**Background**

Our research group develops anti-reflection coatings for solar modules that are already installed. Spraying by hand gives uneven films and puts people on ladders. We need a gantry robot that walks along a row on the modules themselves and sprays as it goes, together with a tilted test stand that carries two modules. We build 30 sets a year for our own and partner sites. This is a middle-priced product: cost matters, but less than repeatable films and easy repair.

**Goals**

- Coat all the cells over the full height of the row, with the film within a third of its mean thickness.
- Cover a strip at least 900 mm wide in each pass.
- Spray up and down the slope at 400 mm/s or more, and walk at 300 mm/s or more.
- Carry 2 kg of liquid and supply hoses besides the spray equipment.
- Stop by itself before the end of the row, also on wet frames.
- Let the spray unit be moved by hand without power.

**Constraints**

- Modules: 992 x 1650 x 35 mm, 60 cells, two up the slope with a 10 mm gap, tilted 15 degrees. The row's height of 3,310 mm varies by 10 mm either way.
- Weight may rest only on the module frames, whose top lip is 11 mm wide.
- On the stand, the lower module edge is 600 to 900 mm above the ground.
- The robot reaches no more than 350 mm past the row's lower and upper edges and 750 mm above the glass.
- The robot weighs at most 80 kg, for four people to lift.
- Supply: 24 V DC, 240 W. Liquid and air come from a cart at 3 bar.
- Outdoor use; exposed electrics to IP65; emergency stop.
- At the ends of travel, 100 mm stays free for a hand between spray unit and posts (ISO 13854).

## Design

**What the row allows**

The only track I have is two frame lips, 11 mm wide and 3.3 m apart. So the robot is a bridge: a truck on each edge of the row, a post on each truck, a beam across, and a carriage that takes the spray bar up and down the slope.

I budget 72 kg for the robot plus 2 kg of hoses and liquid. Of that, 33 kg moves with the carriage. Two load cases matter. With the carriage in mid-span the beam sags most. With it at one end, that truck carries its half of the other 41 kg and nearly all of the 33 kg, about 500 N.

**A beam that lies flat, and what it costs**

The beam is a heavy 40 x 80 slotted aluminium profile, 3,636 mm long in one piece. On edge it would be much stiffer. Lying flat, it has room for two 24 mm idler tracks on top, and underneath for a 46 mm conductor rail beside the keeper rollers. A face 40 mm wide cannot hold those side by side.

The price is sag. With a second moment of about 266,000 mm⁴, the carriage gives 324 N x 3,300³ / (48EI) = 13 mm and the beam's own load about 4 mm, so 17 mm in all. The ends tilt by 0.016 rad, and over 620 mm of height at both ends that pushes the trucks 2 x 0.016 x 620 = 20 mm apart; with some bending in the posts I allow 23 mm.

I let the lower truck take this movement. The upper guide wheels hold the robot against the slope; the lower pair has 2 mm of play, and its plate slides in slots to suit the loaded frame. The wheels are 40 mm wide, and the lower truck starts 2 mm inboard, so its tread still covers the lip when it has moved out by 23 mm. The robot walks only with the carriage at an end, where the beam sags least.

**Walking**

A shaft linking the trucks would need a belt down each post and would load the beam further. I use two 24 V pancake gear motors, one per truck, kept in step electronically. At 43 rpm a 150 mm wheel does 338 mm/s. Each motor gives 10.6 N m / 0.075 m = 141 N. A ramp of 0.3 m/s² asks only 74 kg x 0.3 = 22 N plus rolling, so the tyres set the limit, not the motors. I limit each driver's torque to what its wheel can pass. An encoder on each free wheel, which doesn't slip, reads the truck's real way.

Row-end sensors look down 209 mm ahead of the axles. I allow 110 mm of run-on: 17 mm of delay, 71 mm of braking on a wet frame and 20 mm of lead between the trucks, rounded up from 108 mm. That leaves 99 mm. Stopping in 71 mm asks 0.338² / (2 x 0.071) = 0.8 m/s², so this stop has to brake harder than the usual ramp, which would take 190 mm and carry the leading wheels past the edge. If a wheel still goes over the edge, the truck sits down on a rubber pad that runs 6 mm above the frame.

The truck plates are 12 mm aluminium. A gauge shim of 5 mm lies behind each; with none or two, the robot suits a row 10 mm longer or shorter.

**Gripping the beam**

A rack or toothed belt would put 3 m of teeth in the spray. A polyurethane roller, 60 mm across, on the beam's side wall needs nothing added to the beam. It has to be pressed on hard. Two springs give 390 N each, and 350 N once tyre and idlers have yielded by 1.6 mm. With 130 N allowed for friction in the sled and a coefficient of 0.6, the roller holds (700 - 130) x 0.6 = 342 N. The drive gives 5.7 N m / 0.03 m = 190 N rated and 270 N at peak; the slope pulls with 33 x 9.81 x sin 15° = 84 N. The gearbox is rated for 900 N radial load. At 150 rpm the carriage does 471 mm/s.

Gearbox and roller ride on a sled with 3 mm of travel toward the beam and 4 mm away. Acetal pads with keys in milled slots guide it; the front key, which fits closely, takes the thrust. Two studs set the springs and screw back by 18 mm to free the roller. For moving by hand I don't release the roller, because on a slope the carriage would run away. A knob outside the carriage lifts the motor's brake instead, and the brake closes when the knob is let go.

Four acetal idlers carry the carriage on top of the beam and two run on the side opposite the roller. Two keepers, half a millimetre under the beam, and a shoe in the left slot stop it from lifting off.

**Reaching the last cells**

Eight air-atomising nozzles at 128 mm pitch make a strip of 1,024 mm, with their tips 250 mm above the frames while the beam is straight. The posts and tyres keep the tips between 284 and 3,158 mm up the row, while the cells run from 31.5 to 3,278.5 mm. Nozzles that spray straight down would leave about 250 mm bare at the bottom. So each cap throws two fans, one leaning 50 degrees down the slope and one 30 degrees up it. With the tips at 170 mm they would sweep from 45 to 3,276 mm, and leave 13.5 mm bare at the bottom and 2.5 mm at the top. At 250 mm the fans land 250 / 170 = 1.47 times as far out and pass wholly over the last cells. The upper truck's rubber pad and the plate that holds it reach 34 mm in from the row's edge, since 5 mm more would shade the top 2 mm; the lower truck has the same parts. Only one fan reaches each end zone, so the controller doses by zone.

Each nozzle's height and angle are set by screws in slots. The liquid manifold has a bleed port at the blind end of its gallery, on the uphill side, since trapped air would keep pushing liquid out after the valve shuts.

**Power and stopping**

The conductor rail under the beam feeds the carriage and also the far truck, which a trailing cable to the carriage would not. Two collectors face each other, so each pole has two shoes. Walking and crawling take turns, which keeps the current to about 9 A behind a 10 A fuse. The stop button has two contacts, each working its own relay; only a separate reset button restores power.

**Making thirty a year**

Nothing here pays for a mould tool beyond simple casting forms for the tyres. Profiles are sawn; most flat plates are laser-cut, and milled where a bearing or motor seats; hubs and axles are turned. Aluminium is anodised, but for the two painted manifolds. The switch box is printed in ASA and clear-coated, with a foam gasket. The stand is bolted from galvanised strut channel, with only feet and saddles welded on, so it travels flat; a welded frame would not.

**Putting it together**

The beam comes first, with its rail; each truck is built up with its post as a separate end frame. The drive sled is built on its support and hung from the carriage roof. The long idler blocks are butted on that support's milled sides before their roof screws are tightened, so the support sets their spacing. With the studs back, the carriage slides on from the beam's end; stops, flags and end frames follow, then the tool plate on two dowels and the spray bar. Changing the roller later is done with the carriage resting on its lower buffer.

**Check against the brief**

- All cells coated: met by geometry, for the fans' reach with the beam straight, but for the lower tyres only with its sag; to be tested under load. The downslope fan's near edge lands 264 mm out, at 284 - 264 = 20 mm, which is below the lowest cells at 31.5 mm. The upslope fan's near edge lands 125 mm out, 3,158 + 125 - 3,278.5 = 4.5 mm past the last cell. The sag takes some of that; a row 10 mm longer takes 5 mm at each end, so there the nozzles must sit 15 mm higher in their slots, which adds 7 mm. The fans also wet tyres and frames, so their grip, the zone doses and the row-end sensors' window are to be tested. The lower tyres reach 2 + 40 = 42 mm in, and cover the edge of the lowest cells unless the sag holds them out by 42 - 31.5 = 10.5 mm. With the carriage at the lower flag I reckon on about 13 mm, which leaves 13 - 10.5 = 2.5 mm if the tyres slide freely; to be tested.
- Film within a third of the mean: I estimate 71 to 125 %, to be tested, at the ends too. With the tips at 170 mm the film would fade over about the last 72 mm of the lowest cells and 35 mm of the highest; now it fades only below 20 mm and above 3,158 + 125 = 3,283 mm, outside the cells.
- Strip: met, 1,024 mm by nozzle pitch against 900 mm; its side edges get their full film only with the neighbouring pass. The row's two ends have none, but there the robot stops with its strip reaching at least 512 - 384 = 128 mm past the edge; the film there is to be tested.
- Speeds: met by gearing, 471 and 338 mm/s against 400 and 300. In the end zones a dose of 1.7 times, given by speed alone, would slow the spray to 471 / 1.7 = 277 mm/s, so the valve must stay open there, and pulse at 1 / 1.7 = 59 % for the usual dose.
- 2 kg carried: included in every load above.
- Row-end stop: 99 mm left if a wet frame passes 0.8 m/s² of braking; to be tested.
- Moved by hand without power: provided by the brake knob; the force needed to turn the gearbox backwards is to be tested.
- Row height 10 mm either way: met, by the shims, 2 x 5 = 10 mm.
- Weight on frames only: met by geometry, with the beam's sag counted. The trucks spread by about 23 mm; 42 - 23 = 19 mm of the lower tread then still reaches over the 11 mm lip. The glass lies 2.5 mm below the lip; the upper tread, 32 mm in, tilts toward it by (32 - 11) x 0.016 = 0.3 mm, which leaves 2.2 mm for the tyre's squeeze.
- Stand: met, lower edge at 730 mm, between 600 and 900.
- Reach past the row: met, 270 mm at the stop button and 208 mm at the upper post, with the beam straight, against 350 mm; the supply cable's plug is not counted. It and the cable's bend must be chosen to fit the 350 - 243 = 107 mm in front of the switch box, less about 12 mm for the beam's sag and 5 mm on a row 10 mm shorter, so 90 mm. Height: met, under 740 mm against 750.
- Mass: about 72 kg estimated; to be weighed.
- 24 V, 240 W: 9 A x 24 V = 216 W by budget; to be tested.
- Liquid and air at 3 bar: to be tested for leaks and even flow.
- Outdoor use: to be tested over a season.
- IP65: missed by the conductor rail and its collectors, whose copper is open, and not shown for the rail's end feeds, the plugs in the motor leads, the light barriers and the braking resistor; to be tested on the switch box. Sealed cables must replace the rail, one trailing to the carriage beside its hoses and one fixed along the beam to the far truck, and the other parts named need IP65 types; the trailing loop's room has to be worked out.
- Emergency stop: provided; its stopping distance is to be tested.
- Hand gap: 102 mm at the upper post if an overrun presses the buffer in by no more than 20 mm; with only 2 mm to spare, to be tested. With their tips at 170 mm the nozzles would pass about 60 mm from the upper tyres, which can crush a hand; at 250 mm the tips stay 250 - 150 - 17 = 83 mm above the tyres' tops even with the full sag, and stop 65 mm short of them with the buffer pressed in, so √(83² + 65²) = 105 mm stays free. Set 10 mm lower in their slots, on a row 10 mm shorter, they would leave only √(73² + 60²) = 95 mm, so the slots must stop them sooner, with the nozzles' 15 degrees of turn counted too.
- Easy repair: wheels, roller and motors come off with screws or clips; the time each takes is to be tested.
- Cost: not costed; to be worked out for 30 sets before release.

Two weak spots remain. The lower tyres scrub about 10 mm sideways in each stroke as the beam bends, which a deeper beam would reduce. And the roller's grip depends on a clean wall: below a coefficient of 270 / 570 = 0.47 it slips at peak drive. Both stay open. At the 0.18 I reckon on for tyres on a wet frame, the roller passes 570 x 0.18 = 103 N, barely more than the slope's 84 N, so the wall needs a wiper on each side of the roller, and its grip a test in rain. The tyres' wear has to show whether the beam must be deeper.

I have yet to put the sealed supply, the other IP65 parts, the shorter nozzle slots and the roller's wipers into the model that follows. All of them hold up its release.

design.py (build123d, millimetres) builds the pieces and their assembly, and ends with product, the parts list, where each made piece names the folder of its shop programs. Its other words: bodies: what moves as one, the first standing still; joins: how the copies of a body hold; joints: a tree, each at 0 in the pose drawn; stops: copies that meet at the end of a range; couples: gears, screws, belts and cables; followers: pushed along until they touch; springs: their two ends; cables: drawn only; order: each copy with the way it comes from, and how far; show: about six seconds of the product at work; yearly: how many are made in a year; spec: the ratings, loads, sizes and flows of such a product; drives: what moves each axis; tools: tool points with their payload. Part 1 of 4:

FILE: design.py
"""Spray-coating gantry robot for solar modules, standing on its two-module test rig.

Sizes of the robot are given in the plane of the array: x along the row, y up the slope, z from the top of the module frames.
"""
import math
from functools import cache

from build123d import *


PITCH = {3: 0.5, 4: 0.7, 5: 0.8, 6: 1, 8: 1.25, 10: 1.5}
CLEAR = {3: 3.4, 4: 4.5, 5: 5.5, 6: 6.6, 8: 9, 10: 11}
CORE = {3: 2.5, 4: 3.3, 5: 4.2, 6: 5, 8: 6.8, 10: 8.5}
LEAD_IN = 0.5
G18, G18_PITCH, G18_CORE = 9.73, 0.907, 8.8  # ISO 228 G1/8
G12, G12_PITCH, G12_CORE = 20.96, 1.814, 19  # ISO 7-1: taper R1/2 in parallel Rp1/2; the taper is drawn parallel
PIPE_STAND = 2  # a shoulder stands off by more than one turn, so the thread wedges and seals at any angle

# Test rig
TILT, ARRAY_Z = 15, 730
MODULE_W, MODULE_L, MODULE_T, MODULE_GAP, MODULE_LIP = 992, 1650, 35, 10, 11
ARRAY_L = 2 * MODULE_L + MODULE_GAP
CELL, CELL_PITCH = 156, 159
STRUT, STRUT_T, STRUT_MOUTH, STRUT_RETURN = 41, 2, 22, 7  # roll-formed 41 x 41 strut channel with turned-in lips
NUT_GROOVE = 1.5  # the channel nuts' toothed grooves sit on those lips
STRUT_SLOT_L, STRUT_PITCH = 25, 50
RAIL_X, RAIL_L, RAIL_Y = 360, 2950, (-245, -175)
FOOT_W, FOOT_L, FOOT_T, FOOT_AT = 375, 190, 4, (95, 1500, 2855)
LEG_Y = (290, 2570)
BASE_W, BASE_L, BASE_T, BASE_BOLT, SOCKET_T, SOCKET_H = 60, 200, 5, 65, 4, 110
CROSS_Y, SADDLE_W, SADDLE_L, SADDLE_H, SADDLE_T, SADDLE_BOLT = (605, 2340), 48, 210, 32, 3, 80
BRACE_SPAN, BRACE_Z, BRACE_RISE = (750, 950), (543, 378), (-1, 1)
RAFTER_X, RAFTER_Y, RAFTER_L = RAIL_X - STRUT, 205, 2800
PURLIN_Y, PURLIN_FROM, PURLIN_TO = (325, 1390, 1960, 2910), (-550, -600), 535
CLAMP_L, CLAMP_W, CLAMP_T = 60, 28, 4
ROBOT_X = -45  # where the robot stands in the row

# 40-series profile with 8 mm slots
GRID, SLOT_W, SLOT_LIP, SLOT_ROOM, SLOT_DEEP, SLOT_FLANK, PROFILE_R, PROFILE_WALL = 40, 8.2, 4.5, 20, 12.2, 3.7, 4, 2
HALF = GRID / 2
HEAVY_WALL = 9  # the beam is the heavy kind of that profile, with solid corners
CAP_PIN, CAP_BARB = 6.2, CORE[8] + 0.04  # the end caps' barbs are 7.25 as sold, and are drawn as crushed in the profile's core

# Trucks: y = 0 is the edge of the array, +y points onto it
GUIDE_PLAY, GUIDE_SET = 2, 10  # play of the lower guide wheels; each roller plate slides so far either way, to suit the array and the loaded frame
WHEEL_IN, WHEEL_OUT = 2, 8  # the lower truck stands so far inboard, since the beam's sag moves it outward; the upper so far outboard, clear of the cells
SHIM_T = 5  # one gauge shim lies behind each truck; with none or two, the trucks suit an array that is 10 longer or shorter
WHEEL_D, WHEEL_W, WHEEL_X, RIM_D, TYRE_R = 150, 40, 175, 122, 3
AXLE_Z = WHEEL_D / 2
SPOKES, SPOKE_W, POCKET_IN, POCKET_OUT, POCKET_DEEP, POCKET_R, WEB_HOLE, WEB_HOLE_AT = 6, 6, 24, 55, 16, 4.5, 18, 41
TRUCK_H, TRUCK_T, TRUCK_GAP = 110, 12, 14
TRUCK_OUT = TRUCK_GAP + TRUCK_T
SPARE_HOLES = {CLEAR[8]: [(55, 35)], CLEAR[6]: [(22, -20)], CLEAR[4]: [(88, 0), (78, 28), (78, -26)]}  # on each half of the truck plate
SINGLE_HOLES = {CLEAR[6]: [(0, -20)], CLEAR[3]: [(WHEEL_X, -31), (WHEEL_X - 13, -44), (WHEEL_X + 13, -44)]}  # in its middle, and under the free axle
WALK_D, WALK_L, WALK_FLANGE, WALK_FLANGE_T, WALK_PILOT, WALK_PCD, WALK_SHAFT = 110, 86, 104, 18, 50, 80, 15
KEY, KEY_L, KEY_IN, KEY_OUT = 5, 20, 3, 2.3  # DIN 6885
BIG_BORE, BIG_D, BIG_W, BIG_RING = 15, 35, 11, 21.4  # bearing 6202
SMALL_BORE, SMALL_D, SMALL_W, SMALL_RING = 10, 26, 8, 15.1  # bearing 6000
SPIGOT_D, SPIGOT_L, AXLE_FLANGE, AXLE_FLANGE_T, RECESS_D, RECESS_DEEP = 20, 8.5, 30, 10, 32, 3
CLIP_X, CLIP_Z, CLIP_T, CLIP_LOOP = -14, 122, 3, 11
ROLLER_D, ROLLER_W, ROLLER_RIM = 50, 24, 38  # guide wheels and idlers
STUB_HEX, STUB_THREAD, IDLER_COLLAR, GUIDE_COLLAR, STUB_END, STUB_TAP = 13, 14.5, 6, 11, 3, 16
GUIDE_Y = 0.2 - ROLLER_D / 2  # the robot's weight squeezes the upper tyres
SEAT_PRESS, ACETAL_PRESS = 0.012, 0.08  # seats are so much smaller than the rings; shoulder, spacer and clip locate the wheel
GUIDE_X, ROLLER_PLATE_T, ROLLER_PLATE_END, ROLLER_PLATE_Y, ROLLER_SCREW_X = 112, 15, 124, (-39, -3), 78
ROLLER_SLOT, ROLLER_EAR, GUIDE_R = 7, -63, 4
SKID_X, SKID_REACH, SKID_RELIEF, SKID_RIM, SKID_SINK, SKID_T = 110, 34, 3, 2, 2, 4  # the roller plate's tongue holds a rubber pad 6 over the module's frame
ENCODER_BORE, ENCODER_D, ENCODER_T, ENCODER_SEAT, ENCODER_SINK = 36, 44, 4, 44.1, 1  # a magnet ring in each free wheel's hub
HEAD_X, HEAD_W, HEAD_H, HEAD_FOOT, HEAD_SCREW, HEAD_LEAD = (140, 158), 14, 10, 3, 11, 145  # its read head, 1 off the ring, and the hole for its lead
ANGLE_X, ANGLE_LEG, ANGLE_T, ANGLE_L, ANGLE_HOLE = 18, 30, 4, 30, 18
TRUCK_Z = AXLE_Z - TRUCK_H / 2
ROLLER_SCREWS = [(s * ROLLER_SCREW_X, -TRUCK_GAP - TRUCK_T / 2) for s in (-1, 1)]  # into the truck plate's lower edge
ANGLE_SCREWS = [(s * ANGLE_X, -TRUCK_OUT - ANGLE_HOLE) for s in (-1, 1)]
WASHER_T = 1.6

# M12 sensors, each in a bent bracket
EYE_D, EYE_L, EYE_NOSE, EYE_NUT = 12, 55, 20, 4
EYE_W, EYE_T, EYE_FOOT, EYE_LEG, EYE_SCREW, EYE_Z = 24, 2, 26, 34, 16, 22
GAP_EYE = (50, -24)  # its screw under the roller plate; it sees each gap between two modules go by
ROW_EYE_X = 384  # on the spray bar, behind the uprights and 209 ahead of the wheels either way; it sees the row end
WALK_RUN_ON = 110  # from a row-end sensor's signal to the limit of the walk: 17 of delay, 71 to stop on a wet frame, 20 of one truck's lead

# Frame
POST_IN, POST_L, POST_Z = 160, 680, AXLE_Z - HALF
BASE_PROFILE_L = POST_IN - TRUCK_OUT - SHIM_T
BEAM_Z = 620
BEAM_TOP, BEAM_UNDER = BEAM_Z + HALF, BEAM_Z - HALF
BEAM_FROM, BEAM_TO = WHEEL_IN - POST_IN, ARRAY_L + WHEEL_OUT + POST_IN
SECTION_L = BEAM_TO - BEAM_FROM  # one length spans this array
CHAMBER_W = 16
JOINT_T, JOINT_REACH, JOINT_SCREWS = 5, 76, (22, 58)
TEE_SCREWS, TEE_H, CORNER_SCREWS, CORNER_H = (-28, 36), (-46, 54), (40, 78), 96
BRACKET, BRACKET_T, BRACKET_HOLE = 78, 6, 50  # die-cast corner bracket 8080
SMALL_BRACKET, SMALL_BRACKET_HOLE = 38, 22  # die-cast corner bracket 4040
TRACK_X, TRACK_W, TRACK_H, TRACK_POLES, TRACK_PITCH, GROOVE_W, GROOVE_DEEP, COPPER_T = -HALF, 46, 12, 4, 11, 5, 8, 2
HANGER_T, HANGER_L, HANGER_JAW = 5, 24, 3
HANGER_Y = [322 + 414 * k for k in range(8)]
TRACK_TOP = BEAM_UNDER - HANGER_T
FEED_Y, FEED_L, FEED_H, FEED_IN, FEED_ENTRY = 20, 72, 20, 20, 11
FEED_SCREW, FEED_ROOM, TERMINAL_L, TERMINAL_GRIP = 65, 38, 10, 4
TERMINAL_FLOAT = 4  # the terminals ride on the copper: they stand in the lower cap and slide so far either way in the upper; sag and 45 K ask 2
FEED_POCKET = TERMINAL_L + 2 * TERMINAL_FLOAT
TERMINAL_OUT = (2 * TERMINAL_FLOAT, TERMINAL_FLOAT)  # from the mouth of its pocket, in the lower and the upper cap
TRACK_FROM, TRACK_L = WHEEL_IN - FEED_Y - FEED_IN, ARRAY_L + WHEEL_OUT - WHEEL_IN + 2 * (FEED_Y + FEED_IN)
TRACK_GROWTH = 8  # the PVC stands in the lower cap, slides in its hangers, and has this room in the upper cap: 45 K
STOP_W, STOP_FOOT, STOP_LEG, STOP_T, STOP_HOLE, STOP_SCREWS, BUFFER_D, BUFFER_L, BUFFER_DROP = 62, 55, 30, 5, 19, (17, 42), 25, 30, 16
FLAG_L, FLAG_T, FLAG_Z, FLAG_H, FLAG_REACH, FLAG_SCREW = 90, 2, 608, 22, 18, 27
FLAG_IN, FLAG_WAY, FLAG_SEEN = 18, 8, 31  # at the buffer the vane stands so far in a groove of the block; it is seen so far before

# Switch box on the lower post
SWITCH_W, SWITCH_H, SWITCH_FRONT_H, SWITCH_DEEP, SWITCH_TOP, SWITCH_WALL, SWITCH_Z = 78, 135, 110, 45, 12, 3, 492
BUTTON_Z, SOCKET_Z, CAP_Z = 90, 50, -18
NOTCH_X, NOTCH_DOWN, NOTCH_L, NOTCH_W, NOTCH_DEEP = 22, 6, 10, 2, 0.8  # near the top of the slope
BUTTON_D, BUTTON_TRAVEL, SOCKET_D, SOCKET_FLANGE, SOCKET_HOLES = 16, 4, 24, 36, 14
BACK_T, BACK_FLANGE, BACK_PLAY, BACK_SCREW_X, BACK_SCREW_Y, BACK_SCREW_Z = 2, 20, 0.3, 24, 13, (36, 100)
BACK_W, BACK_H = SWITCH_W - 2 * (SWITCH_WALL + BACK_PLAY), 130
GASKET_T, GASKET_FITTED, GASKET_W, LEDGE_TIP, LEDGE_H = 3, 2.1, 4, 0.7, 6.5  # closed-cell foam between the back and a ledge in the hood
HOOK_W, HOOK_DEEP, HOOK_REACH, HOOD_CLEAR = 7, 4, 2, 0.5  # the hood's hooks lie in the post's slots, and its rim stays clear of the post
POST_TIE_Z, POST_TIE_CABLE = 190, (9, 33)  # the upper motor's lead is tied to its post
SLEEVE_D, SLEEVE_AT = 11, (20, 45)  # the plug in each motor's lead
LEAD_CLIP = (GRID, -POST_IN - HALF, 530)
INSERT_D, INSERT_L, INSERT_BOSS = 4, 4, 7  # heat-set inserts M3, in blind bosses so deep
BONDED_SEAL_T = 1
SWITCH_GLAND, RESET_AT, RESET_D, RESET_TRAVEL = (18, 0, 29.5), (SWITCH_W / 2, 100, 32), 12, 2  # the reset button is in the right wall
STOP_BOARD_W, STOP_BOARD_Y, STANDOFF_D, STANDOFF_H = 62, (10, 122), 4.2, 8
STOP_BOARD_SCREWS = [(x, y) for x in (-24, 24) for y in (15, 116)]
POWER_PLUG_AT, POWER_PITCH, POWER_POLES, BUTTON_PLUG_AT, BUTTON_POLES = (0, 19), 5.08, 4, (-25, 95.7), 7
BUTTON_BACK, RESET_BACK, TAB_L = 22, 18, 5

# Carriage: y = 0 is its middle
CARRIAGE_Y, CRAWL_IN = 1245, (365, 335)  # at the buffers the carriage's middle is so far from the posts; pressed in by 20, they leave a hand 102 or more at the posts
CRAWL_FROM, CRAWL_TO = BEAM_FROM + CRAWL_IN[0], BEAM_TO - CRAWL_IN[1]
PASS_FROM, PASS_TO = CRAWL_FROM + FLAG_SEEN, CRAWL_TO - FLAG_SEEN  # the flags end each pass and shut the valves
BOX_LEFT, BOX_RIGHT, BOX_D, BOX_Z, BOX_TOP, PLATE_T = -210, 258, 246, 435, 729, 10
BOX_W, BOX_MID = BOX_RIGHT - BOX_LEFT, (BOX_LEFT + BOX_RIGHT) / 2
FLOOR_TOP, ROOF_UNDER = BOX_Z + PLATE_T, BOX_TOP - PLATE_T
SIDE_X, SIDE_SCREW_Y = (BOX_LEFT + PLATE_T / 2, BOX_RIGHT - PLATE_T / 2), (-95, 0, 95)
COVER_T, COVER_IN, COVER_SCREW_IN, COVER_R, COVER_HOLE = 2, 2, 6, 2, 4
WINDOW_UPPER, WINDOW_LOWER, WINDOW_STEP, WINDOW_TOP = (-51, 95), (-77, 44), 567, 650
ROOF_SCREW_X, FLOOR_SCREW_X, COVER_MID_Z = (-196, 26, 142, 238), (-196, -88, 238), 585
TOP_SCREWS = [(x, y) for x in (BOX_LEFT + 30, BOX_RIGHT - 30) for y in (-110, 110)]
ROOF_WINDOWS = [(-140, 0, 80, 180), (35, 0, 140, 110), (218, 0, 36, 180)]  # x, y, width, length
FLOOR_POCKETS, FLOOR_POCKET_DEEP, WINDOW_R = [(130, y, 190, 60) for y in (-72, 72)], 6, 8
SIDE_POCKETS, SIDE_POCKET_DEEP = [(x, y, 90, 92) for x in (70, 170) for y in (-51, 51)], 6
BLOCK_IN, BLOCK_W, BLOCK_T, BLOCK_Y, BLOCK_SCREW = 44, 36, 30, 85, 9
BLOCK_X, SHORT_BLOCK_Z, LONG_BLOCK_Z = BLOCK_IN + BLOCK_W / 2, 638, 560
BLOCK_FLOAT, BLOCK_SINK_D, BLOCK_SINK = 0.5, 12, 4  # the long blocks are butted on the drive support, and their screws have this play in the roof
KEEPER_PLAY = 0.5
SHOE_T, SHOE_W, SHOE_IN, SHOE_SCREW_X, SHOE_SCREW_Y = 7, 60, 6, 8, 18  # the left keeper runs free in the side slot, as the rail takes the underside
SHOE_TOP, SHOE_LEAD_IN = BEAM_Z + SHOE_T / 2, 1.5
TOP_IDLER_Z, KEEPER_Z, SIDE_IDLER_X = BEAM_TOP + ROLLER_D / 2, BEAM_UNDER - KEEPER_PLAY - ROLLER_D / 2, -GRID - ROLLER_D / 2
DRIVE_D, DRIVE_W, DRIVE_RIM, DRIVE_SHAFT, CRAWL_FLANGE, CRAWL_PILOT, CRAWL_PCD = 60, 28, 44, 14, 60, 40, 52
DRIVE_X, DRIVE_Z = GRID + DRIVE_D / 2, BEAM_Z - DRIVE_W / 2
CRAWL_AXIS, CRAWL_L = 80, 125
RELEASE_Y, RELEASE_D, RELEASE_OUT, RELEASE_PULL, RELEASE_HOLE, KNOB_D, KNOB_STEM = 18, 8, 10, 3, 10, 20, 36  # the brake's hand release, and its knob outside the right side
MOTOR_PLATE_Z, MOTOR_PLATE_X, MOTOR_PLATE_Y, MODULE_SCREW_X = 588, (42, 104), 60, (58, 94)
SLED_X, SLED_Y, SLED_W, SLED_TOP, GRIP_TRAVEL = (48, 114), 46, 28, 645, (-3, 4)  # 3 toward the beam: 1.6 for the preload's squeeze, the rest for wear
SLED_MID, HANGER_PIN_X = sum(SLED_X) / 2, (-16, 16)
PAD_T, PAD_KEY_L, PAD_KEY_W, PAD_KEY_H, PAD_PLAY = 3, 60, 12, 9.5, (0.2, 1)  # the front key guides the sled, the rear one runs free
SHOULDER_D, SHOULDER_L, SHOULDER_THREAD, SLIDE_WASHER_T = 8, 30, 11, 2  # ISO 7379
SLED_Z = MOTOR_PLATE_Z + PLATE_T
SUPPORT_IN, SUPPORT_X, SUPPORT_Y, SUPPORT_Z, SUPPORT_SCREW_Y = 41, 177, BLOCK_Y - BLOCK_T / 2, 602, (-40, 40)
SUPPORT_MID, ROLLER_WAY = SLED_TOP + PLATE_T / 2, DRIVE_D + 6  # the roller comes out upward
GRIP_SPRING = dict(wire=3.5, outer=22, active_coils=8, free_length=60, fitted_length=45)  # 390 N each, 350 once the tyre is squeezed
HANG_SPRING = dict(wire=1.5, outer=12, active_coils=4, free_length=21, fitted_length=15)  # 57 N each
SPRING_POCKET, SPRING_POCKET_DEEP, PILOT_D = 23, 8, 14  # the pilot guides only its spring
STUD_HEX, STUD_COLLAR, STUD_PILOT, STUD_THREAD = 22, 8, 30, 36
SENSOR_X, SENSOR_SCREW = 74, 9
SENSOR_Z = FLAG_Z + FLAG_T / 2
STAND_W, STAND_H, STAND_FOOT, STAND_T, STAND_Y, STAND_FOOT_HOLE, STAND_SCREW_X, STAND_SCREW_Z = 58, 108, 32, 3, -105, 21, (-21, -7, 7, 21), 97
STAND_SET, STAND_TURNS = 2, (0, 180)  # two collectors face each other, so that each pole has two shoes; each is set sideways to the rail
CASE_X, CASE_W, CASE_L, CASE_H, LID_H, CASE_WALL, CASE_EAR, CASE_BOSS = -140, 110, 170, 40, 15, 3, 9, 8
CASE_GLAND_Y, CASE_GLAND_Z, CASE_POST = (-55, -31, -10, 10, 30, 53), 26, (47, 77)
CASE_SCREWS = [(x, s * (CASE_L / 2 + CASE_EAR)) for x in (-35, 35) for s in (-1, 1)]
BOARD_W, BOARD_L, BOARD_T, BOARD_HOLE = 90, 138, 1.6, 3.2
BOARD_SCREWS = [(x, y) for x in (-40, 40) for y in (-60, 60)]
PLUG_X, PLUG_PITCH, PLUG_POLES = 18, 3.81, (5, 6, 2, 3, 3, 6)  # supply, motor, braking resistor, two light barriers, distributor
ANTENNA_L, ANTENNA_H, ANTENNA_Z, RADIO_AT = 40, 14, 30, (-30, 20)  # on the case's rear wall, behind a plastic cover
RESISTOR_X, RESISTOR_L, RESISTOR_TAG, RESISTOR_FOOT = 205, 50, 36, 3
RESISTOR_SCREWS = [(s * 10.7, s * 19.85) for s in (-1, 1)]
SIDE_GLAND = (85, 680)
SIDE_HOLE = (24, 706)  # a spare one, high in the left side

# Spray bar
UPRIGHT_X, UPRIGHT_L = 375, 315
UPRIGHT_IN, TOOL_PLAY = UPRIGHT_X - HALF, 1  # at each end of the tool plate; the uprights' round corners lead it in
TOOL_L, TOOL_W, TOOL_T = 2 * (UPRIGHT_IN - TOOL_PLAY), 60, 20
TOOL_SCREWS = [(x, y) for x in (-150, 150) for y in (-17, 17)]
TOOL_SINK, DOWEL_D, DOWEL_L, DOWELS = 9, 6, 16, [(x, 0) for x in (-120, 120)]
TOOL_POCKETS, TOOL_POCKET_DEEP = [(0, 0, 200, 36), (-245, 0, 130, 36), (245, 0, 130, 36)], 14
SHIELD_W, SHIELD_T, SHIELD_REACH, SHIELD_NOSE = 470, 1, 213, 400  # a plastic sheet, which folds away under some 10 N
SHIELD_FLAT, SHIELD_R, SHIELD_DROOP, SHIELD_LIP, SHIELD_CORNER = 100, 160, 40, 12, 3  # its front hangs down in a curve
SHIELD_HOLE, SHIELD_WASHER_T = 5.5, 1  # room for the sheet to grow
SHIELD_SCREWS = [(x, y) for x in (-222, 222) for y in (-25, 25)]  # outside the bar
HOSE_D, HOSE_CLIP_X, HOSE_CLIP_LOOP = 13, (-760, 600), 15  # clips behind the bar take the pull of the supply hoses
BAR_FROM, BAR_L, BAR_Z = -803, 1450, 337
BAR_TOP = BAR_Z + HALF
MANIFOLD_IN, MANIFOLD_L, MANIFOLD_W, MANIFOLD_H, MANIFOLD_Z, MANIFOLD_SCREW = 360, 205, 50, 60, 423, 15
MANIFOLD_Y = -HALF - MANIFOLD_W / 2
PORTS = [(44 + 39 * k, y) for k in range(4) for y in (-9, 9)]
GALLERY_L, INLET_DEEP, PORT_DEEP, ELBOW_TURN, ELBOW_DROP, ELBOW_REACH = 168, 16, 8, 40, 14, 21
BLEED_AT, BLEED_DEEP = (50, -MANIFOLD_W / 2, 8), 22  # a port in the liquid manifold's rear face, which opens the crest of its gallery
VALVE_L, VALVE_STALK_AT, VALVE_STALK, NIPPLE_L, STRAINER_L, PIPE_THREAD = 101, 40, 64, 22, 78, 12
NOZZLE_X = [128 * (k - 3.5) for k in range(8)]
NOZZLE_W, NOZZLE_D, NOZZLE_UNDER, NOZZLE_OVER, NOZZLE_TIP = 34, 30, 10, 26, 29
FAN_LEAN, ORIFICE_D, ORIFICE_Y = (-50, 30), 1.5, 2  # each cap throws one flat fan down the slope and one up it
HOLDER_T, HOLDER_W, HOLDER_TOP, HOLDER_DROP, HOLDER_REACH = 2, 38, 22, 68, 42
LOCK_WASHER_T = 1.6
PIVOT_Y, PIVOT_DROP, ARC_R, NOZZLE_SWING, NOZZLE_LIFT = 26, 58, 16, 15, (-10, 15)
HUB_W, HUB_L, HUB_Z, HUB_PLUG_Z, TIE_Z = 20, 157, 488, (14, 50, 71, 107), (520, 577)  # the valve distributor
TUBE_D = 6

UP, DOWN = (Align.CENTER, Align.CENTER, Align.MIN), (Align.CENTER, Align.CENTER, Align.MAX)
X, Y, Z = Vector(1, 0, 0), Vector(0, 1, 0), Vector(0, 0, 1)


# ---------------------------------------------------------------- features

def block(x, y, z, mode=Mode.ADD):
    """A box between two values on each axis."""
    with Locations((sum(x) / 2, sum(y) / 2, sum(z) / 2)):
        Box(abs(x[1] - x[0]), abs(y[1] - y[0]), abs(z[1] - z[0]), mode=mode)


def boss(points, out, d, length):
    with Locations(*[Plane(Vector(p), z_dir=out) for p in points]):
        Cylinder(d / 2, length, align=UP)


def drill(points, out, d, depth):
    """Holes into the face that looks toward out."""
    with Locations(*[Plane(Vector(p), z_dir=out) for p in points]):
        Cylinder(d / 2, depth, align=DOWN, mode=Mode.SUBTRACT)


def tap(points, out, m, depth):
    """Blind metric threads, drilled three pitches deeper."""
    drill(points, out, m, depth)
    drill(points, out, CORE[m], depth + 3 * PITCH[m])


def countersink(points, out, m, depth):
    """Clearance holes for ISO 10642 heads."""
    drill(points, out, CLEAR[m], depth)
    with Locations(*[Plane(Vector(p), z_dir=out) for p in points]):
        Cone(CLEAR[m] / 2, 1.12 * m, 1.12 * m - CLEAR[m] / 2, align=DOWN, mode=Mode.SUBTRACT)


def seat(centre, out, d, depth):
    """A fitting bore with its lead-in."""
    drill([centre], out, d, depth)
    with Locations(Plane(Vector(centre), z_dir=out)):
        Cone(d / 2, d / 2 + LEAD_IN, LEAD_IN, align=DOWN, mode=Mode.SUBTRACT)


def outline(*points, plane=Plane.XY):
    with BuildSketch(plane) as sketch:
        with BuildLine():
            Polyline(*points, close=True)
        make_face()
    return sketch.sketch


def turned(*points):
    """Revolves (radius, z) points about z."""
    revolve(outline(*points, plane=Plane.XZ), Axis.Z)


def hexagon(across, z, height):
    with BuildSketch(Plane.XY.offset(z)) as sketch:
        RegularPolygon(across / 2, 6, major_radius=False)
    return extrude(sketch.sketch, height)


def circle_of(pcd, z=0.0, x=0.0):
    """Four points on a bolt circle."""
    side = pcd / 2 / math.sqrt(2)
    return [(x + a * side, b * side, z) for a in (-1, 1) for b in (-1, 1)]


def folded(plane, thickness, *path):
    """The section of a bent sheet whose outer face follows the path, with the metal on its left; the inside radius is one thickness."""
    points = [Vector(p) for p in path]
    lefts = [Z.cross(b - a).normalized() for a, b in zip(points, points[1:])]
    shifts = [lefts[0], *((a + b) / (1 + a.dot(b)) for a, b in zip(lefts, lefts[1:])), lefts[-1]]
    inner = [p + s * thickness for p, s in zip(points, shifts)]
    with BuildSketch(plane) as sketch:
        with BuildLine():
            for side, radius in ((points, 2 * thickness), (inner, thickness)):
                start = side[0]
                for corner, shift, before, after in zip(side[1:], shifts[1:], lefts, lefts[1:]):
                    centre = corner + shift * radius
                    Line(start, centre - before * radius)
                    start = centre - after * radius
                    RadiusArc(centre - before * radius, start, -radius)
                Line(start, side[-1])
            Line(points[0], inner[0])
            Line(points[-1], inner[-1])
        make_face()
    return sketch.sketch


# ---------------------------------------------------------------- standard parts

@cache
def make_screw(standard, m, length):
    """ISO 4762 cap, ISO 7380 button and ISO 10642 countersunk screws."""
    r, tip = m / 2, min(0.6, 0.12 * m)
    shank = [(0, -length), (r - tip, -length), (r, tip - length)]
    key = {3: 2.5, 4: 3, 5: 4, 6: 5, 8: 6, 10: 8}[m]
    with BuildPart() as screw:
        if standard == "ISO4762":
            head, top = {3: 5.5, 4: 7, 5: 8.5, 6: 10, 8: 13, 10: 16}[m] / 2, m
            turned(*shank, (r, 0), (head, 0), (head, 0.9 * m), (head - 0.1 * m, m), (0, m))
        elif standard == "ISO7380":
            head, top, key = {3: 5.7, 4: 7.6, 5: 9.5, 6: 10.5, 8: 14}[m] / 2, 0.55 * m, 0.64 * m
            with BuildSketch(Plane.XZ):
                with BuildLine():
                    Polyline((0.4 * m, top), (0, top), *shank, (r, 0), (head, 0), (head, 0.08 * m))
                    RadiusArc((0.4 * m, top), (head, 0.08 * m), m)
                make_face()
            revolve(axis=Axis.Z)
        else:
            top, key = 0, 0.64 * m
            turned(*shank, (r, -0.62 * m), (1.12 * m, 0), (0, 0))
        with BuildSketch(Plane.XY.offset(top)):
            RegularPolygon(key / 2, 6, major_radius=False)
        extrude(amount=-0.38 * m, mode=Mode.SUBTRACT)
    return screw.part


def make_shoulder_screw():
    """Its shoulder seats on z = 0."""
    r, top = SHOULDER_D / 2 - 0.01, SHOULDER_L + 5.5
    with BuildPart() as screw:
        turned((0, -SHOULDER_THREAD), (2.4, -SHOULDER_THREAD), (3, 0.6 - SHOULDER_THREAD), (3, 0), (r, 0), (r, SHOULDER_L), (6.5, SHOULDER_L), (6.5, top - 0.6), (5.9, top), (0, top))
        with BuildSketch(Plane.XY.offset(top)):
            RegularPolygon(2, 6, major_radius=False)
        extrude(amount=-3.3, mode=Mode.SUBTRACT)
    return screw.part


def make_dowel():
    with BuildPart() as dowel:
        Cylinder(DOWEL_D / 2, DOWEL_L, align=UP)
        chamfer(dowel.edges().filter_by(GeomType.CIRCLE), LEAD_IN)
    return dowel.part


@cache
def make_nut(m, across, height, insert=0.0):
    with BuildPart() as nut:
        hexagon(across, 0, height)
        if insert:
            boss([(0, 0, height)], Z, 0.9 * across, insert)
        drill([(0, 0, height + insert)], Z, m, height + insert)
    return nut.part


@cache
def make_ring(bore, outside, height):
    """Washers, inner bearing rings, and coil springs as they are fitted."""
    with BuildPart() as ring:
        turned((bore / 2, 0), (outside / 2, 0), (outside / 2, height), (bore / 2, height))
    return ring.part


@cache
def make_outer_ring(ring, outside, width):
    """The outer ring of a sealed ball bearing, with its balls and seals."""
    inside, land = ring / 2 + 0.1, outside / 2 - 2
    with BuildPart() as outer:
        turned((inside, 0.3), (land, 0.3), (land, 0), (outside / 2, 0), (outside / 2, width), (land, width), (land, width - 0.3), (inside, width - 0.3))
    return outer.part


@cache
def make_e_clip(groove, outside, thickness):
    with BuildPart() as clip:
        with BuildSketch():
            Circle(outside / 2)
            Circle(groove / 2, mode=Mode.SUBTRACT)
            with Locations((outside / 2, 0)):
                Rectangle(outside, 0.82 * groove, mode=Mode.SUBTRACT)
        extrude(amount=thickness)
    return clip.part


@cache
def make_key():
    with BuildPart() as key:
        with BuildSketch():
            SlotOverall(KEY_L, KEY)
        extrude(amount=KEY)
    return key.part


@cache
def make_slot_nut(m):
    """Drop-in nut for slot 8; its shoulders lie on z = 0."""
    with BuildPart() as nut:
        half = [(3.9, 1.2), (3.9, 0), (6.75, 0), (6.75, -4), (4.35, -6.4)]
        extrude(outline(*half, *[(-y, z) for y, z in reversed(half)], plane=Plane.YZ.offset(-8)), 22, dir=X)
        boss([(11, 0, -6.4)], -Z, 3, 1.3)  # the sprung ball
        drill([(0, 0, 1.2)], Z, m, 7.6)
    return nut.part


@cache
def make_channel_nut():
    with BuildPart() as nut:
        block((-9.75, 9.75), (-17.5, 17.5), (-8, 0))
        for side in (-1, 1):
            block((-9.75, 9.75), (side * (STRUT_MOUTH / 2 - 0.2), side * (STRUT_MOUTH / 2 + STRUT_T + 0.2)), (-NUT_GROOVE, 0), Mode.SUBTRACT)
        drill([(0, 0, 0)], Z, 10, 8)
    return nut.part


def make_insert():
    with BuildPart() as insert:
        turned((1.5, -INSERT_L), (INSERT_D / 2, -INSERT_L), (INSERT_D / 2, 0), (1.5, 0))
    return insert.part


@cache
def make_gland():
    with BuildPart() as gland:
        hexagon(15, 0, 3.5)
        turned((0, -8), (6, -8), (6, 5.5), (8.3, 5.5), (8.3, 16), (6, 22), (0, 22))
        drill([(0, 0, 22)], Z, 7, 30)
    return gland.part


@cache
def make_bracket(size, hole, rows):
    """Die-cast corner bracket; its legs lie along +y and +z."""
    with BuildPart() as bracket:
        extrude(outline((0, 0), (size, 0), (size, BRACKET_T), (BRACKET_T, size), (0, size), plane=Plane.YZ), size / 2, both=True)
        block((4 - size / 2, size / 2 - 4), (BRACKET_T, size), (BRACKET_T, size), Mode.SUBTRACT)
        drill([(x, hole, BRACKET_T) for x in rows], Z, CLEAR[8], BRACKET_T)
        drill([(x, BRACKET_T, hole) for x in rows], Y, CLEAR[8], BRACKET_T)
    return bracket.part


@cache
def make_end_cap():
    with BuildPart() as cap:
        with BuildSketch():
            RectangleRounded(GRID, GRID, PROFILE_R)
        extrude(amount=3)
        barbs = [(d / 2, z) for k in range(3) for d, z in ((CAP_PIN, -2 - 3 * k), (CAP_BARB, -2 - 3 * k), (CAP_BARB, -2.6 - 3 * k))]
        turned((0, 0), (CAP_PIN / 2, 0), *barbs, (CAP_PIN / 2, -11), (0, -11))
    return cap.part


@cache
def make_p_clip(d, loop, m):
    """For a cable or hose of d, which runs along y at x = loop."""
    r = d / 2 + 2
    with BuildPart() as clip:
        block((-m - 1, loop - 3), (-m, m), (0, CLIP_T))
        boss([(loop, -m, r)], Y, 2 * r, 2 * m)
        drill([(loop, m, r)], Y, d, 2 * m)
        drill([(0, 0, CLIP_T)], Z, CLEAR[m], CLIP_T)
    return clip.part


def make_sensor_bracket():
    """Its foot lies on z = 0 and points to +y, as the sensor does."""
    with BuildPart() as bracket:
        extrude(folded(Plane.YZ, EYE_T, (0, EYE_LEG), (0, 0), (EYE_FOOT, 0)), EYE_W / 2, both=True)
        drill([(0, EYE_SCREW, EYE_T)], Z, CLEAR[6], EYE_T)
        drill([(0, EYE_T, EYE_Z)], Y, EYE_D + 0.5, EYE_T)
    return bracket.part


@cache
def make_sensor():
    """A threaded barrel; its face is z = 0, its lead leaves at the other end."""
    r = EYE_D / 2
    with BuildPart() as sensor:
        turned((0, -EYE_L), (3, -EYE_L), (r - 1, 5 - EYE_L), (r, 5 - EYE_L), (r, -0.5), (r - 0.5, 0), (0, 0))
    return sensor.part


# ---------------------------------------------------------------- test rig

def strut(length, side_holes=(), side_slots=False):
    """Slotted strut channel along x, its web on z = 0, open toward +z."""
    half, lip = STRUT / 2, STRUT_MOUTH / 2
    side = [(half, 0), (half, STRUT), (lip, STRUT), (lip, STRUT - STRUT_RETURN)]
    with BuildPart() as channel:
        extrude(folded(Plane.YZ, STRUT_T, *[(-y, z) for y, z in reversed(side)], *side), length, dir=X)
        for plane, depth in [(Plane.XY, STRUT_T)] + [(Plane.XZ.offset(-half).shift_origin((0, half, half)), STRUT)] * side_slots:
            with BuildSketch(plane):
                with Locations(*[(STRUT_PITCH * (k + 0.5), 0) for k in range((length + 5) // STRUT_PITCH)]):
                    SlotOverall(STRUT_SLOT_L, CLEAR[10])
            extrude(amount=depth, mode=Mode.SUBTRACT)
        if side_holes:
            drill([(x, half, half) for x in side_holes], Y, CLEAR[10], STRUT)
    return channel.part


RAIL_TOP = FOOT_T + STRUT
LEG_Z = RAIL_TOP + BASE_T
RAFTER_MID = MODULE_T + 1.5 * STRUT  # below the top of the modules
SIN, COS = math.sin(math.radians(TILT)), math.cos(math.radians(TILT))
RAFTER_BOLT_Y = [(y - RAFTER_MID * SIN) / COS for y in LEG_Y]
LEG_BOLT = [ARRAY_Z + y * SIN - RAFTER_MID * COS - LEG_Z for y in RAFTER_BOLT_Y]
LEG_L = [round(z + 19) for z in LEG_BOLT]
CROSS_L = 2 * RAIL_X - SADDLE_W


def make_ground_rail():
    return strut(RAIL_L)


def make_front_leg():
    return strut(LEG_L[0], LEG_BOLT[:1])


def make_rear_leg():
    return strut(LEG_L[1], LEG_BOLT[1:])


def make_cross_member():
    return strut(CROSS_L)


def make_front_brace():
    return strut(BRACE_SPAN[0] + STRUT_PITCH)


def make_rear_brace():
    return strut(BRACE_SPAN[1] + STRUT_PITCH)


def make_rafter():
    return strut(RAFTER_L, side_slots=True)


def make_lower_purlin():
    return strut(PURLIN_TO - PURLIN_FROM[0])


def make_upper_purlin():
    return strut(PURLIN_TO - PURLIN_FROM[1])


def make_foot_plate():
    with BuildPart() as foot:
        with BuildSketch():
            RectangleRounded(FOOT_W, FOOT_L, 2)
        extrude(amount=FOOT_T)
    return foot.part


def make_saddle():
    """The end of a cross member, which straddles a ground rail; drawn on its back."""
    half = SADDLE_W / 2
    with BuildPart() as saddle:
        extrude(folded(Plane.YZ, SADDLE_T, (-half, SADDLE_H), (-half, 0), (half, 0), (half, SADDLE_H)), SADDLE_L / 2, both=True)
        with BuildSketch():
            with Locations((-SADDLE_BOLT, 0), (SADDLE_BOLT, 0)):
                SlotOverall(18, CLEAR[10], rotation=90)
        extrude(amount=SADDLE_T, mode=Mode.SUBTRACT)
    return saddle.part


def make_post_base():
    inside = STRUT / 2 + 0.2
    with BuildPart() as base:
        block((-BASE_W / 2, BASE_W / 2), (-BASE_L / 2 + 15, BASE_L / 2 + 15), (0, BASE_T))
        block((-inside - SOCKET_T, inside + SOCKET_T), (-STRUT / 2, STRUT / 2 + SOCKET_T), (BASE_T, BASE_T + SOCKET_H))
        block((-inside, inside), (-STRUT / 2, STRUT / 2), (BASE_T, BASE_T + SOCKET_H), Mode.SUBTRACT)
        drill([(0, y, BASE_T) for y in (-BASE_BOLT, BASE_BOLT)], Z, CLEAR[10], BASE_T)
        drill([(0, STRUT / 2 + SOCKET_T, BASE_T + 1.5 * STRUT_PITCH)], Y, CLEAR[10], SOCKET_T)
    return base.part


def make_module_clamp():
    """End clamp; the module's edge is at x = 0, its top at z = 0."""
    with BuildPart() as clamp:
        extrude(outline((-9, 0), (0, 0), (0, -20), (CLAMP_W - 3, -20), (CLAMP_W - 3, -MODULE_T), (CLAMP_W, -MODULE_T), (CLAMP_W, CLAMP_T - 20),
                        (3, CLAMP_T - 20), (3, 3), (-9, 3), plane=Plane.XZ), CLAMP_L / 2, both=True)
        drill([(CLAMP_W / 2, 0, CLAMP_T - 20)], Z, CLEAR[10], CLAMP_T)
    return clamp.part


def make_module_frame():
    with BuildPart() as frame:
        Box(MODULE_W, MODULE_L, MODULE_T, align=DOWN)
        for rim, z in ((MODULE_LIP, (-6, 0)), (2, (2 - MODULE_T, -6)), (28, (-MODULE_T, 2 - MODULE_T))):
            block((rim - MODULE_W / 2, MODULE_W / 2 - rim), (rim - MODULE_L / 2, MODULE_L / 2 - rim), z, Mode.SUBTRACT)
    return frame.part


def make_module_laminate():
    with BuildPart() as laminate:
        block((MODULE_LIP - MODULE_W / 2, MODULE_W / 2 - MODULE_LIP), (MODULE_LIP - MODULE_L / 2, MODULE_L / 2 - MODULE_LIP), (-6, -2.5))
        block((-55, 55), (MODULE_L / 2 - 160, MODULE_L / 2 - 60), (-26, -6))  # junction box
    return laminate.part


def make_module_cells():
    """Sixty cells on their ribbons."""
    with BuildPart() as cells:
        with BuildSketch(Plane.XY.offset(-2.5)):
            with GridLocations(CELL_PITCH, CELL_PITCH, 6, 10):
                Rectangle(CELL, CELL)
            with GridLocations(CELL_PITCH, 0, 6, 1):
                Rectangle(2, 9 * CELL_PITCH)
            with Locations((0, 4.5 * CELL_PITCH)):
                Rectangle(5 * CELL_PITCH, 2)
        extrude(amount=0.3)
    return cells.part


# ---------------------------------------------------------------- frame

def profile_section(cells, heavy=False):
    """Slotted profile of one or two 40 mm cells, side by side along x."""
    centres = [GRID * (k - (cells - 1) / 2) for k in range(cells)]
    floor, corner = HALF - SLOT_DEEP, HALF - SLOT_ROOM / 2 - 2 * PROFILE_WALL
    flank = [(SLOT_W / 2, HALF), (SLOT_W / 2, HALF - SLOT_LIP), (SLOT_ROOM / 2, HALF - SLOT_LIP), (SLOT_ROOM / 2, floor + SLOT_FLANK), (SLOT_ROOM / 2 - SLOT_FLANK, floor)]
    slot = outline(*flank, *[(-x, y) for x, y in reversed(flank)])
    with BuildSketch() as section:
        RectangleRounded(cells * GRID, GRID, PROFILE_R)
        with Locations(*[Location((x, 0), turn) for x in centres for turn in (0, 180)], Location((centres[0], 0), 90), Location((centres[-1], 0), -90)):
            add(slot, mode=Mode.SUBTRACT)
        with Locations(*[(x, 0) for x in centres]):
            Circle(CORE[8] / 2, mode=Mode.SUBTRACT)
        if not heavy:
            with GridLocations(cells * GRID - corner - 2 * PROFILE_WALL, GRID - corner - 2 * PROFILE_WALL, 2, 2):
                RectangleRounded(corner, corner, PROFILE_R - PROFILE_WALL, mode=Mode.SUBTRACT)
        if cells == 2:
            wall, top = CHAMBER_W / 2, HALF - (HEAVY_WALL if heavy else PROFILE_WALL)
            side = [(wall, top), (wall, 10.5), (13, 5.5), (13, -5.5), (wall, -10.5), (wall, -top)]
            Polygon(*side, *[(-x, y) for x, y in reversed(side)], align=None, mode=Mode.SUBTRACT)
    return section.sketch


def make_beam_section():
    with BuildPart() as beam:
        extrude(profile_section(2, heavy=True), SECTION_L, dir=Z)
    return beam.part


def make_post():
    with BuildPart() as post:
        extrude(profile_section(2), POST_L, dir=Z)
    return post.part


CORE_THREAD = 26  # depth of the M8 threads in the cores of profiles


def make_base_profile():
    with BuildPart() as base:
        extrude(profile_section(2), BASE_PROFILE_L, dir=Z)
        drill([(x, 0, 0) for x in (-HALF, HALF)], -Z, 8, CORE_THREAD)
    return base.part


def make_gauge_shim():
    with BuildPart() as shim:
        with BuildSketch():
            RectangleRounded(2 * GRID, GRID, PROFILE_R)
            with Locations((-HALF, 0), (HALF, 0)):
                Circle(CLEAR[8] / 2, mode=Mode.SUBTRACT)
        extrude(amount=SHIM_T)
    return shim.part


def make_tee_plate():
    """Joins beam and post; the origin is on the post's inner face, on the beam's middle."""
    low, high = TEE_H
    with BuildPart() as plate:
        with BuildSketch() as shape:
            Polygon((1 - GRID, low), (0, low), (16, 1 - HALF), (JOINT_REACH, 1 - HALF), (JOINT_REACH, HALF - 1), (0, HALF - 1), (0, high), (1 - GRID, high), align=None)
            fillet(shape.vertices(), 3)
            with Locations(*[(x, 0) for x in JOINT_SCREWS], *[(-HALF, y) for y in TEE_SCREWS]):
                Circle(CLEAR[8] / 2, mode=Mode.SUBTRACT)
        extrude(amount=JOINT_T / 2, both=True)
    return plate.part


def make_corner_plate():
    """Joins base profile and post."""
    with BuildPart() as plate:
        with BuildSketch() as shape:
            Polygon((1 - GRID, 1 - HALF), (JOINT_REACH, 1 - HALF), (JOINT_REACH, HALF - 1), (0, HALF - 1), (0, CORNER_H), (1 - GRID, CORNER_H), align=None)
            fillet(shape.vertices(), 3)
            with Locations(*[(x, 0) for x in JOINT_SCREWS], *[(-HALF, y) for y in CORNER_SCREWS]):
                Circle(CLEAR[8] / 2, mode=Mode.SUBTRACT)
        extrude(amount=JOINT_T / 2, both=True)
    return plate.part


POLE_X = [TRACK_PITCH * (k - (TRACK_POLES - 1) / 2) for k in range(TRACK_POLES)]


def make_conductor_rail():
    with BuildPart() as rail:
        block((-TRACK_W / 2, TRACK_W / 2), (0, TRACK_L - TRACK_GROWTH), (-TRACK_H, 0))
        for x in POLE_X:
            block((x - GROOVE_W / 2, x + GROOVE_W / 2), (0, TRACK_L), (-TRACK_H, GROOVE_DEEP - TRACK_H), Mode.SUBTRACT)
    return rail.part


def make_conductor():
    below, above = (out + TERMINAL_GRIP for out in TERMINAL_OUT)
    with BuildPart() as copper:
        block((-GROOVE_W / 2, GROOVE_W / 2), (-below, TRACK_L + above), (GROOVE_DEEP - TRACK_H - COPPER_T, GROOVE_DEEP - TRACK_H))
    return copper.part


def make_rail_hanger():
    half, low = TRACK_W / 2, -HANGER_T - TRACK_H
    with BuildPart() as hanger:
        block((-half - HANGER_JAW, half + HANGER_JAW), (-HANGER_L / 2, HANGER_L / 2), (low - 2, 0))
        block((-half, half), (-HANGER_L, HANGER_L), (low, -HANGER_T), Mode.SUBTRACT)
        block((2 - half, half - 2), (-HANGER_L, HANGER_L), (low - 2, low), Mode.SUBTRACT)
        countersink([(0, 0, -HANGER_T)], -Z, 6, HANGER_T)
    return hanger.part

def make_feed_cap():
    """Ends the rail at y = 0 and takes its cables from behind."""
    half = TRACK_W / 2
    with BuildPart() as cap:
        block((-half - HANGER_JAW, half + HANGER_JAW), (-FEED_L, 0), (-FEED_H, 0))
        chamfer(cap.edges().group_by(Axis.Z)[0], 1)
        block((-half, half), (-FEED_IN, 0), (-HANGER_T - TRACK_H, -HANGER_T), Mode.SUBTRACT)
        drill([(0, -FEED_SCREW, 0)], Z, CLEAR[6], FEED_H)
        block((-half, half), (-FEED_IN - FEED_ROOM, -FEED_IN - FEED_POCKET), (-FEED_H / 2 - 3, 3 - FEED_H / 2), Mode.SUBTRACT)
        for x in POLE_X:
            block((x - 3.5, x + 3.5), (-FEED_IN - FEED_POCKET, -FEED_IN), (-FEED_H / 2 - 4, 4 - FEED_H / 2), Mode.SUBTRACT)
        drill([(x, -FEED_L, -FEED_H / 2) for x in (-FEED_ENTRY, FEED_ENTRY)], -Y, 7, FEED_L - FEED_IN - FEED_ROOM)
    return cap.part


def make_feed_terminal():
    """Its conductor enters at y = 0."""
    with BuildPart() as terminal:
        block((-3.5, 3.5), (-TERMINAL_L, 0), (-4, 4))
        block((-GROOVE_W / 2, GROOVE_W / 2), (-TERMINAL_GRIP, 0), (-COPPER_T / 2, COPPER_T / 2), Mode.SUBTRACT)
        drill([(0, -TERMINAL_L, 0)], -Y, 3, 5)
    return terminal.part


def make_post_tie():
    """Round the post and the motor's lead; its tail points to -x."""
    t, (x, y) = 1.2, POST_TIE_CABLE
    inside = [(-GRID, -HALF), (GRID, -HALF), (GRID, HALF), (x + 3, y + 4), (x - 3, y + 4), (-GRID, HALF)]
    with BuildPart() as tie:
        with BuildSketch():
            Polygon(*inside, align=None)
            offset(amount=t)
            Polygon(*inside, align=None, mode=Mode.SUBTRACT)
        extrude(amount=2.4, both=True)
        block((-GRID - 7, -GRID - t), (8, 15), (-4, 4))
        block((-GRID - 60, -GRID - 7), (11, 11 + t), (-2.4, 2.4))
    return tie.part


def make_end_stop():
    """A length of angle along z: its foot runs along x, its leg along y."""
    with BuildPart() as stop:
        extrude(outline((0, 0), (STOP_FOOT, 0), (STOP_FOOT, STOP_T), (STOP_T, STOP_T), (STOP_T, STOP_LEG), (0, STOP_LEG)), STOP_W / 2, both=True)
        drill([(x, STOP_T, z) for x in STOP_SCREWS for z in (-STOP_HOLE, STOP_HOLE)], Y, CLEAR[8], STOP_T)
        drill([(0, BUFFER_DROP, z) for z in (-STOP_HOLE, STOP_HOLE)], -X, CLEAR[6], STOP_T)
    return stop.part


def make_buffer():
    with BuildPart() as buffer:
        Cylinder(BUFFER_D / 2, BUFFER_L, align=UP)
        fillet(buffer.edges().group_by(Axis.Z)[-1], 2)
        boss([(0, 0, 0)], -Z, 6, 14)
    return buffer.part


def make_sensor_flag():
    """Its foot lies on z = 0, its vane stands up at y = 0."""
    with BuildPart() as flag:
        extrude(folded(Plane.YZ, FLAG_T, (0, FLAG_REACH), (0, 0), (FLAG_H, 0)), FLAG_L / 2, both=True)
        drill([(k * FLAG_SCREW, BEAM_Z - FLAG_Z, FLAG_T) for k in (-1, 0, 1)], Z, CLEAR[6], FLAG_T)
    return flag.part


# ---------------------------------------------------------------- switch box: x across, y up, z out from the post

BUTTON_AT, SOCKET_AT = (0, BUTTON_Z, SWITCH_DEEP), (0, SOCKET_Z, SWITCH_DEEP)
SOCKET_SCREWS = [(a * SOCKET_HOLES, SOCKET_Z + b * SOCKET_HOLES, SWITCH_DEEP) for a in (-1, 1) for b in (-1, 1)]
HOOD_SCREWS = [(s * BACK_SCREW_X, 0, BACK_SCREW_Y) for s in (-1, 1)]


def gasket_outline(z=0.0, inside=False):
    """It follows the edge of the back's flat, from the bend upward."""
    rim = GASKET_W if inside else 0
    with BuildSketch(Plane.XY.offset(z)) as shape:
        with Locations((0, (BACK_T + BACK_H) / 2)):
            Rectangle(BACK_W - 2 * rim, BACK_H - BACK_T - 2 * rim)
    return shape.sketch


def make_switch_box():
    """A sealed hood. Two screws draw it down onto the back's flange, and its slanted hooks behind the back's top edge draw it onto the gasket."""
    wall, inside, ledge = SWITCH_WALL, SWITCH_W / 2 - SWITCH_WALL, BACK_T + GASKET_FITTED
    with BuildPart() as box:
        extrude(outline((0, 0), (SWITCH_H, 0), (SWITCH_H, SWITCH_TOP), (SWITCH_FRONT_H, SWITCH_DEEP), (0, SWITCH_DEEP), plane=Plane.YZ), SWITCH_W / 2, both=True)
        offset(amount=-wall, openings=box.faces().sort_by(Axis.Z)[0], kind=Kind.INTERSECTION)
        crest, slope = Vector(NOTCH_X, SWITCH_H, SWITCH_TOP), Vector(0, SWITCH_FRONT_H - SWITCH_H, SWITCH_DEEP - SWITCH_TOP).normalized()
        with BuildSketch(Plane(crest + slope * NOTCH_DOWN, x_dir=X, z_dir=slope.cross(X))):
            SlotOverall(NOTCH_L, NOTCH_W)
        extrude(amount=-NOTCH_DEEP, taper=35, mode=Mode.SUBTRACT)
        block((-inside, inside), (wall, SWITCH_H - wall), (0, ledge + LEDGE_H))
        block((-inside, inside), (0, BACK_H + BACK_PLAY), (0, ledge), Mode.SUBTRACT)
        extrude(gasket_outline(ledge, inside=True), LEDGE_TIP, mode=Mode.SUBTRACT)
        with BuildSketch(Plane.XY.offset(ledge + LEDGE_H)) as room:
            with Locations((0, SWITCH_H / 2)):
                Rectangle(2 * inside, SWITCH_H - 2 * wall)
        loft([gasket_outline(ledge + LEDGE_TIP, inside=True), room.sketch], ruled=True, mode=Mode.SUBTRACT)
        block((-SWITCH_W / 2, SWITCH_W / 2), (0, SWITCH_H), (0, HOOD_CLEAR), Mode.SUBTRACT)
        for x in (-HALF, HALF):
            extrude(outline((SWITCH_H, HOOD_CLEAR), (BACK_H + BACK_PLAY, HOOD_CLEAR), (BACK_H + BACK_PLAY, BACK_PLAY), (BACK_H - HOOK_REACH, -HOOK_REACH),
                            (BACK_H - HOOK_REACH, -HOOK_DEEP), (SWITCH_H, -HOOK_DEEP), plane=Plane.YZ.offset(x)), HOOK_W / 2, both=True)
        for x, _, z in HOOD_SCREWS:
            extrude(outline((wall, ledge), (INSERT_BOSS, ledge), (INSERT_BOSS, z + INSERT_D), (wall, z + INSERT_D + INSERT_BOSS - wall), plane=Plane.YZ.offset(x)), INSERT_D, both=True)
        drill([BUTTON_AT], Z, BUTTON_D + 0.4, wall)
        drill([SOCKET_AT], Z, SOCKET_D + 0.6, wall)
        drill(SOCKET_SCREWS, Z, CLEAR[3], wall)
        drill(HOOD_SCREWS, -Y, INSERT_D, INSERT_L + 1)
        drill([SWITCH_GLAND], -Y, 12.4, wall)
        drill([RESET_AT], X, RESET_D + 0.4, wall)
    return box.part


def make_switch_box_back():
    """Its flange lies under the hood, outside the gasket. The board's screws take thread sealant, which closes the standoffs."""
    with BuildPart() as back:
        extrude(folded(Plane.YZ, BACK_T, (-BACK_T, BACK_FLANGE), (-BACK_T, 0), (BACK_H, 0)), BACK_W / 2, both=True)
        drill([(x, y, BACK_T) for x, y in zip((-HALF, HALF), BACK_SCREW_Z)], Z, CLEAR[6], BACK_T)
        drill(HOOD_SCREWS, Y, CLEAR[3], BACK_T)
        drill([(x, y, BACK_T) for x, y in STOP_BOARD_SCREWS], Z, STANDOFF_D, BACK_T)
    return back.part


def make_switch_box_gasket():
    """Self-adhesive EPDM foam, at its free thickness."""
    with BuildPart() as gasket:
        extrude(gasket_outline(), GASKET_T)
        extrude(gasket_outline(inside=True), GASKET_T, mode=Mode.SUBTRACT)
    return gasket.part


def make_stop_board():
    with BuildPart() as board:
        block((-STOP_BOARD_W / 2, STOP_BOARD_W / 2), STOP_BOARD_Y, (0, BOARD_T))
        drill([(x, y, BOARD_T) for x, y in STOP_BOARD_SCREWS], Z, BOARD_HOLE, BOARD_T)
    return board.part


def pole_places(poles, pitch=PLUG_PITCH):
    return [pitch * (k - (poles - 1) / 2) for k in range(poles)]


def make_stop_button_body():
    """Two tabs for each of its two contacts."""
    with BuildPart() as body:
        turned((0, -BUTTON_BACK), (7.5, -BUTTON_BACK), (7.5, -10), (BUTTON_D / 2, -10), (BUTTON_D / 2, 0), (10, 0), (10, 5), (6, 5), (6, -2), (0, -2))
        for y in pole_places(4):
            block((-1.4, 1.4), (y - 0.25, y + 0.25), (-BUTTON_BACK - TAB_L, -BUTTON_BACK))
    return body.part


def make_reset_button_body():
    """A changeover contact on three tabs."""
    with BuildPart() as body:
        turned((0, -RESET_BACK), (5.4, -RESET_BACK), (5.4, -10), (RESET_D / 2, -10), (RESET_D / 2, 0), (7.5, 0), (7.5, 2), (4.5, 2), (4.5, -3), (0, -3))
        for x in pole_places(3):
            block((x - 0.25, x + 0.25), (-1.4, 1.4), (-RESET_BACK - TAB_L, -RESET_BACK))
    return body.part


def make_reset_button_head():
    with BuildPart() as head:
        boss([(0, 0, RESET_TRAVEL - 3)], Z, 8.9, 5.5)
        fillet(head.edges().group_by(Axis.Z)[-1], 1)
    return head.part


def make_stop_button_head():
    with BuildPart() as head:
        with Locations((0, 0, 13)):
            Cylinder(15, 14, align=UP)
        fillet(head.edges().group_by(Axis.Z)[-1], 5)
        boss([(0, 0, BUTTON_TRAVEL - 2)], Z, 11.9, 12)
        drill([(0, 0, 27)], Z, 14, 0.7)
    return head.part


def make_power_socket():
    with BuildPart() as socket:
        with BuildSketch():
            RectangleRounded(SOCKET_FLANGE, SOCKET_FLANGE, 4)
        extrude(amount=3)
        turned((0, -16), (SOCKET_D / 2, -16), (SOCKET_D / 2, 3), (13.5, 3), (13.5, 17), (11.5, 17), (11.5, 6), (0, 6))
        boss([(x, y, 6) for x, y, _ in circle_of(11)], Z, 2.5, 8)
        drill([(x, y - SOCKET_Z, 3) for x, y, _ in SOCKET_SCREWS], Z, 3, 3)
    return socket.part


def make_dust_cap():
    """The socket's rubber cap, hanging by its strap from a ring round the barrel."""
    drop = CAP_Z - SOCKET_Z
    with BuildPart() as cap:
        with BuildSketch(Plane.XY.offset(3)):
            Circle(15.5)
            with Locations((0, (drop - 30) / 2)):
                Rectangle(5, 30 - drop)
            Circle(13.2, mode=Mode.SUBTRACT)
        extrude(amount=1.5)
        boss([(0, drop, -6)], Z, 36, 14)
        drill([(0, drop, -6)], -Z, 27, 8)
    return cap.part
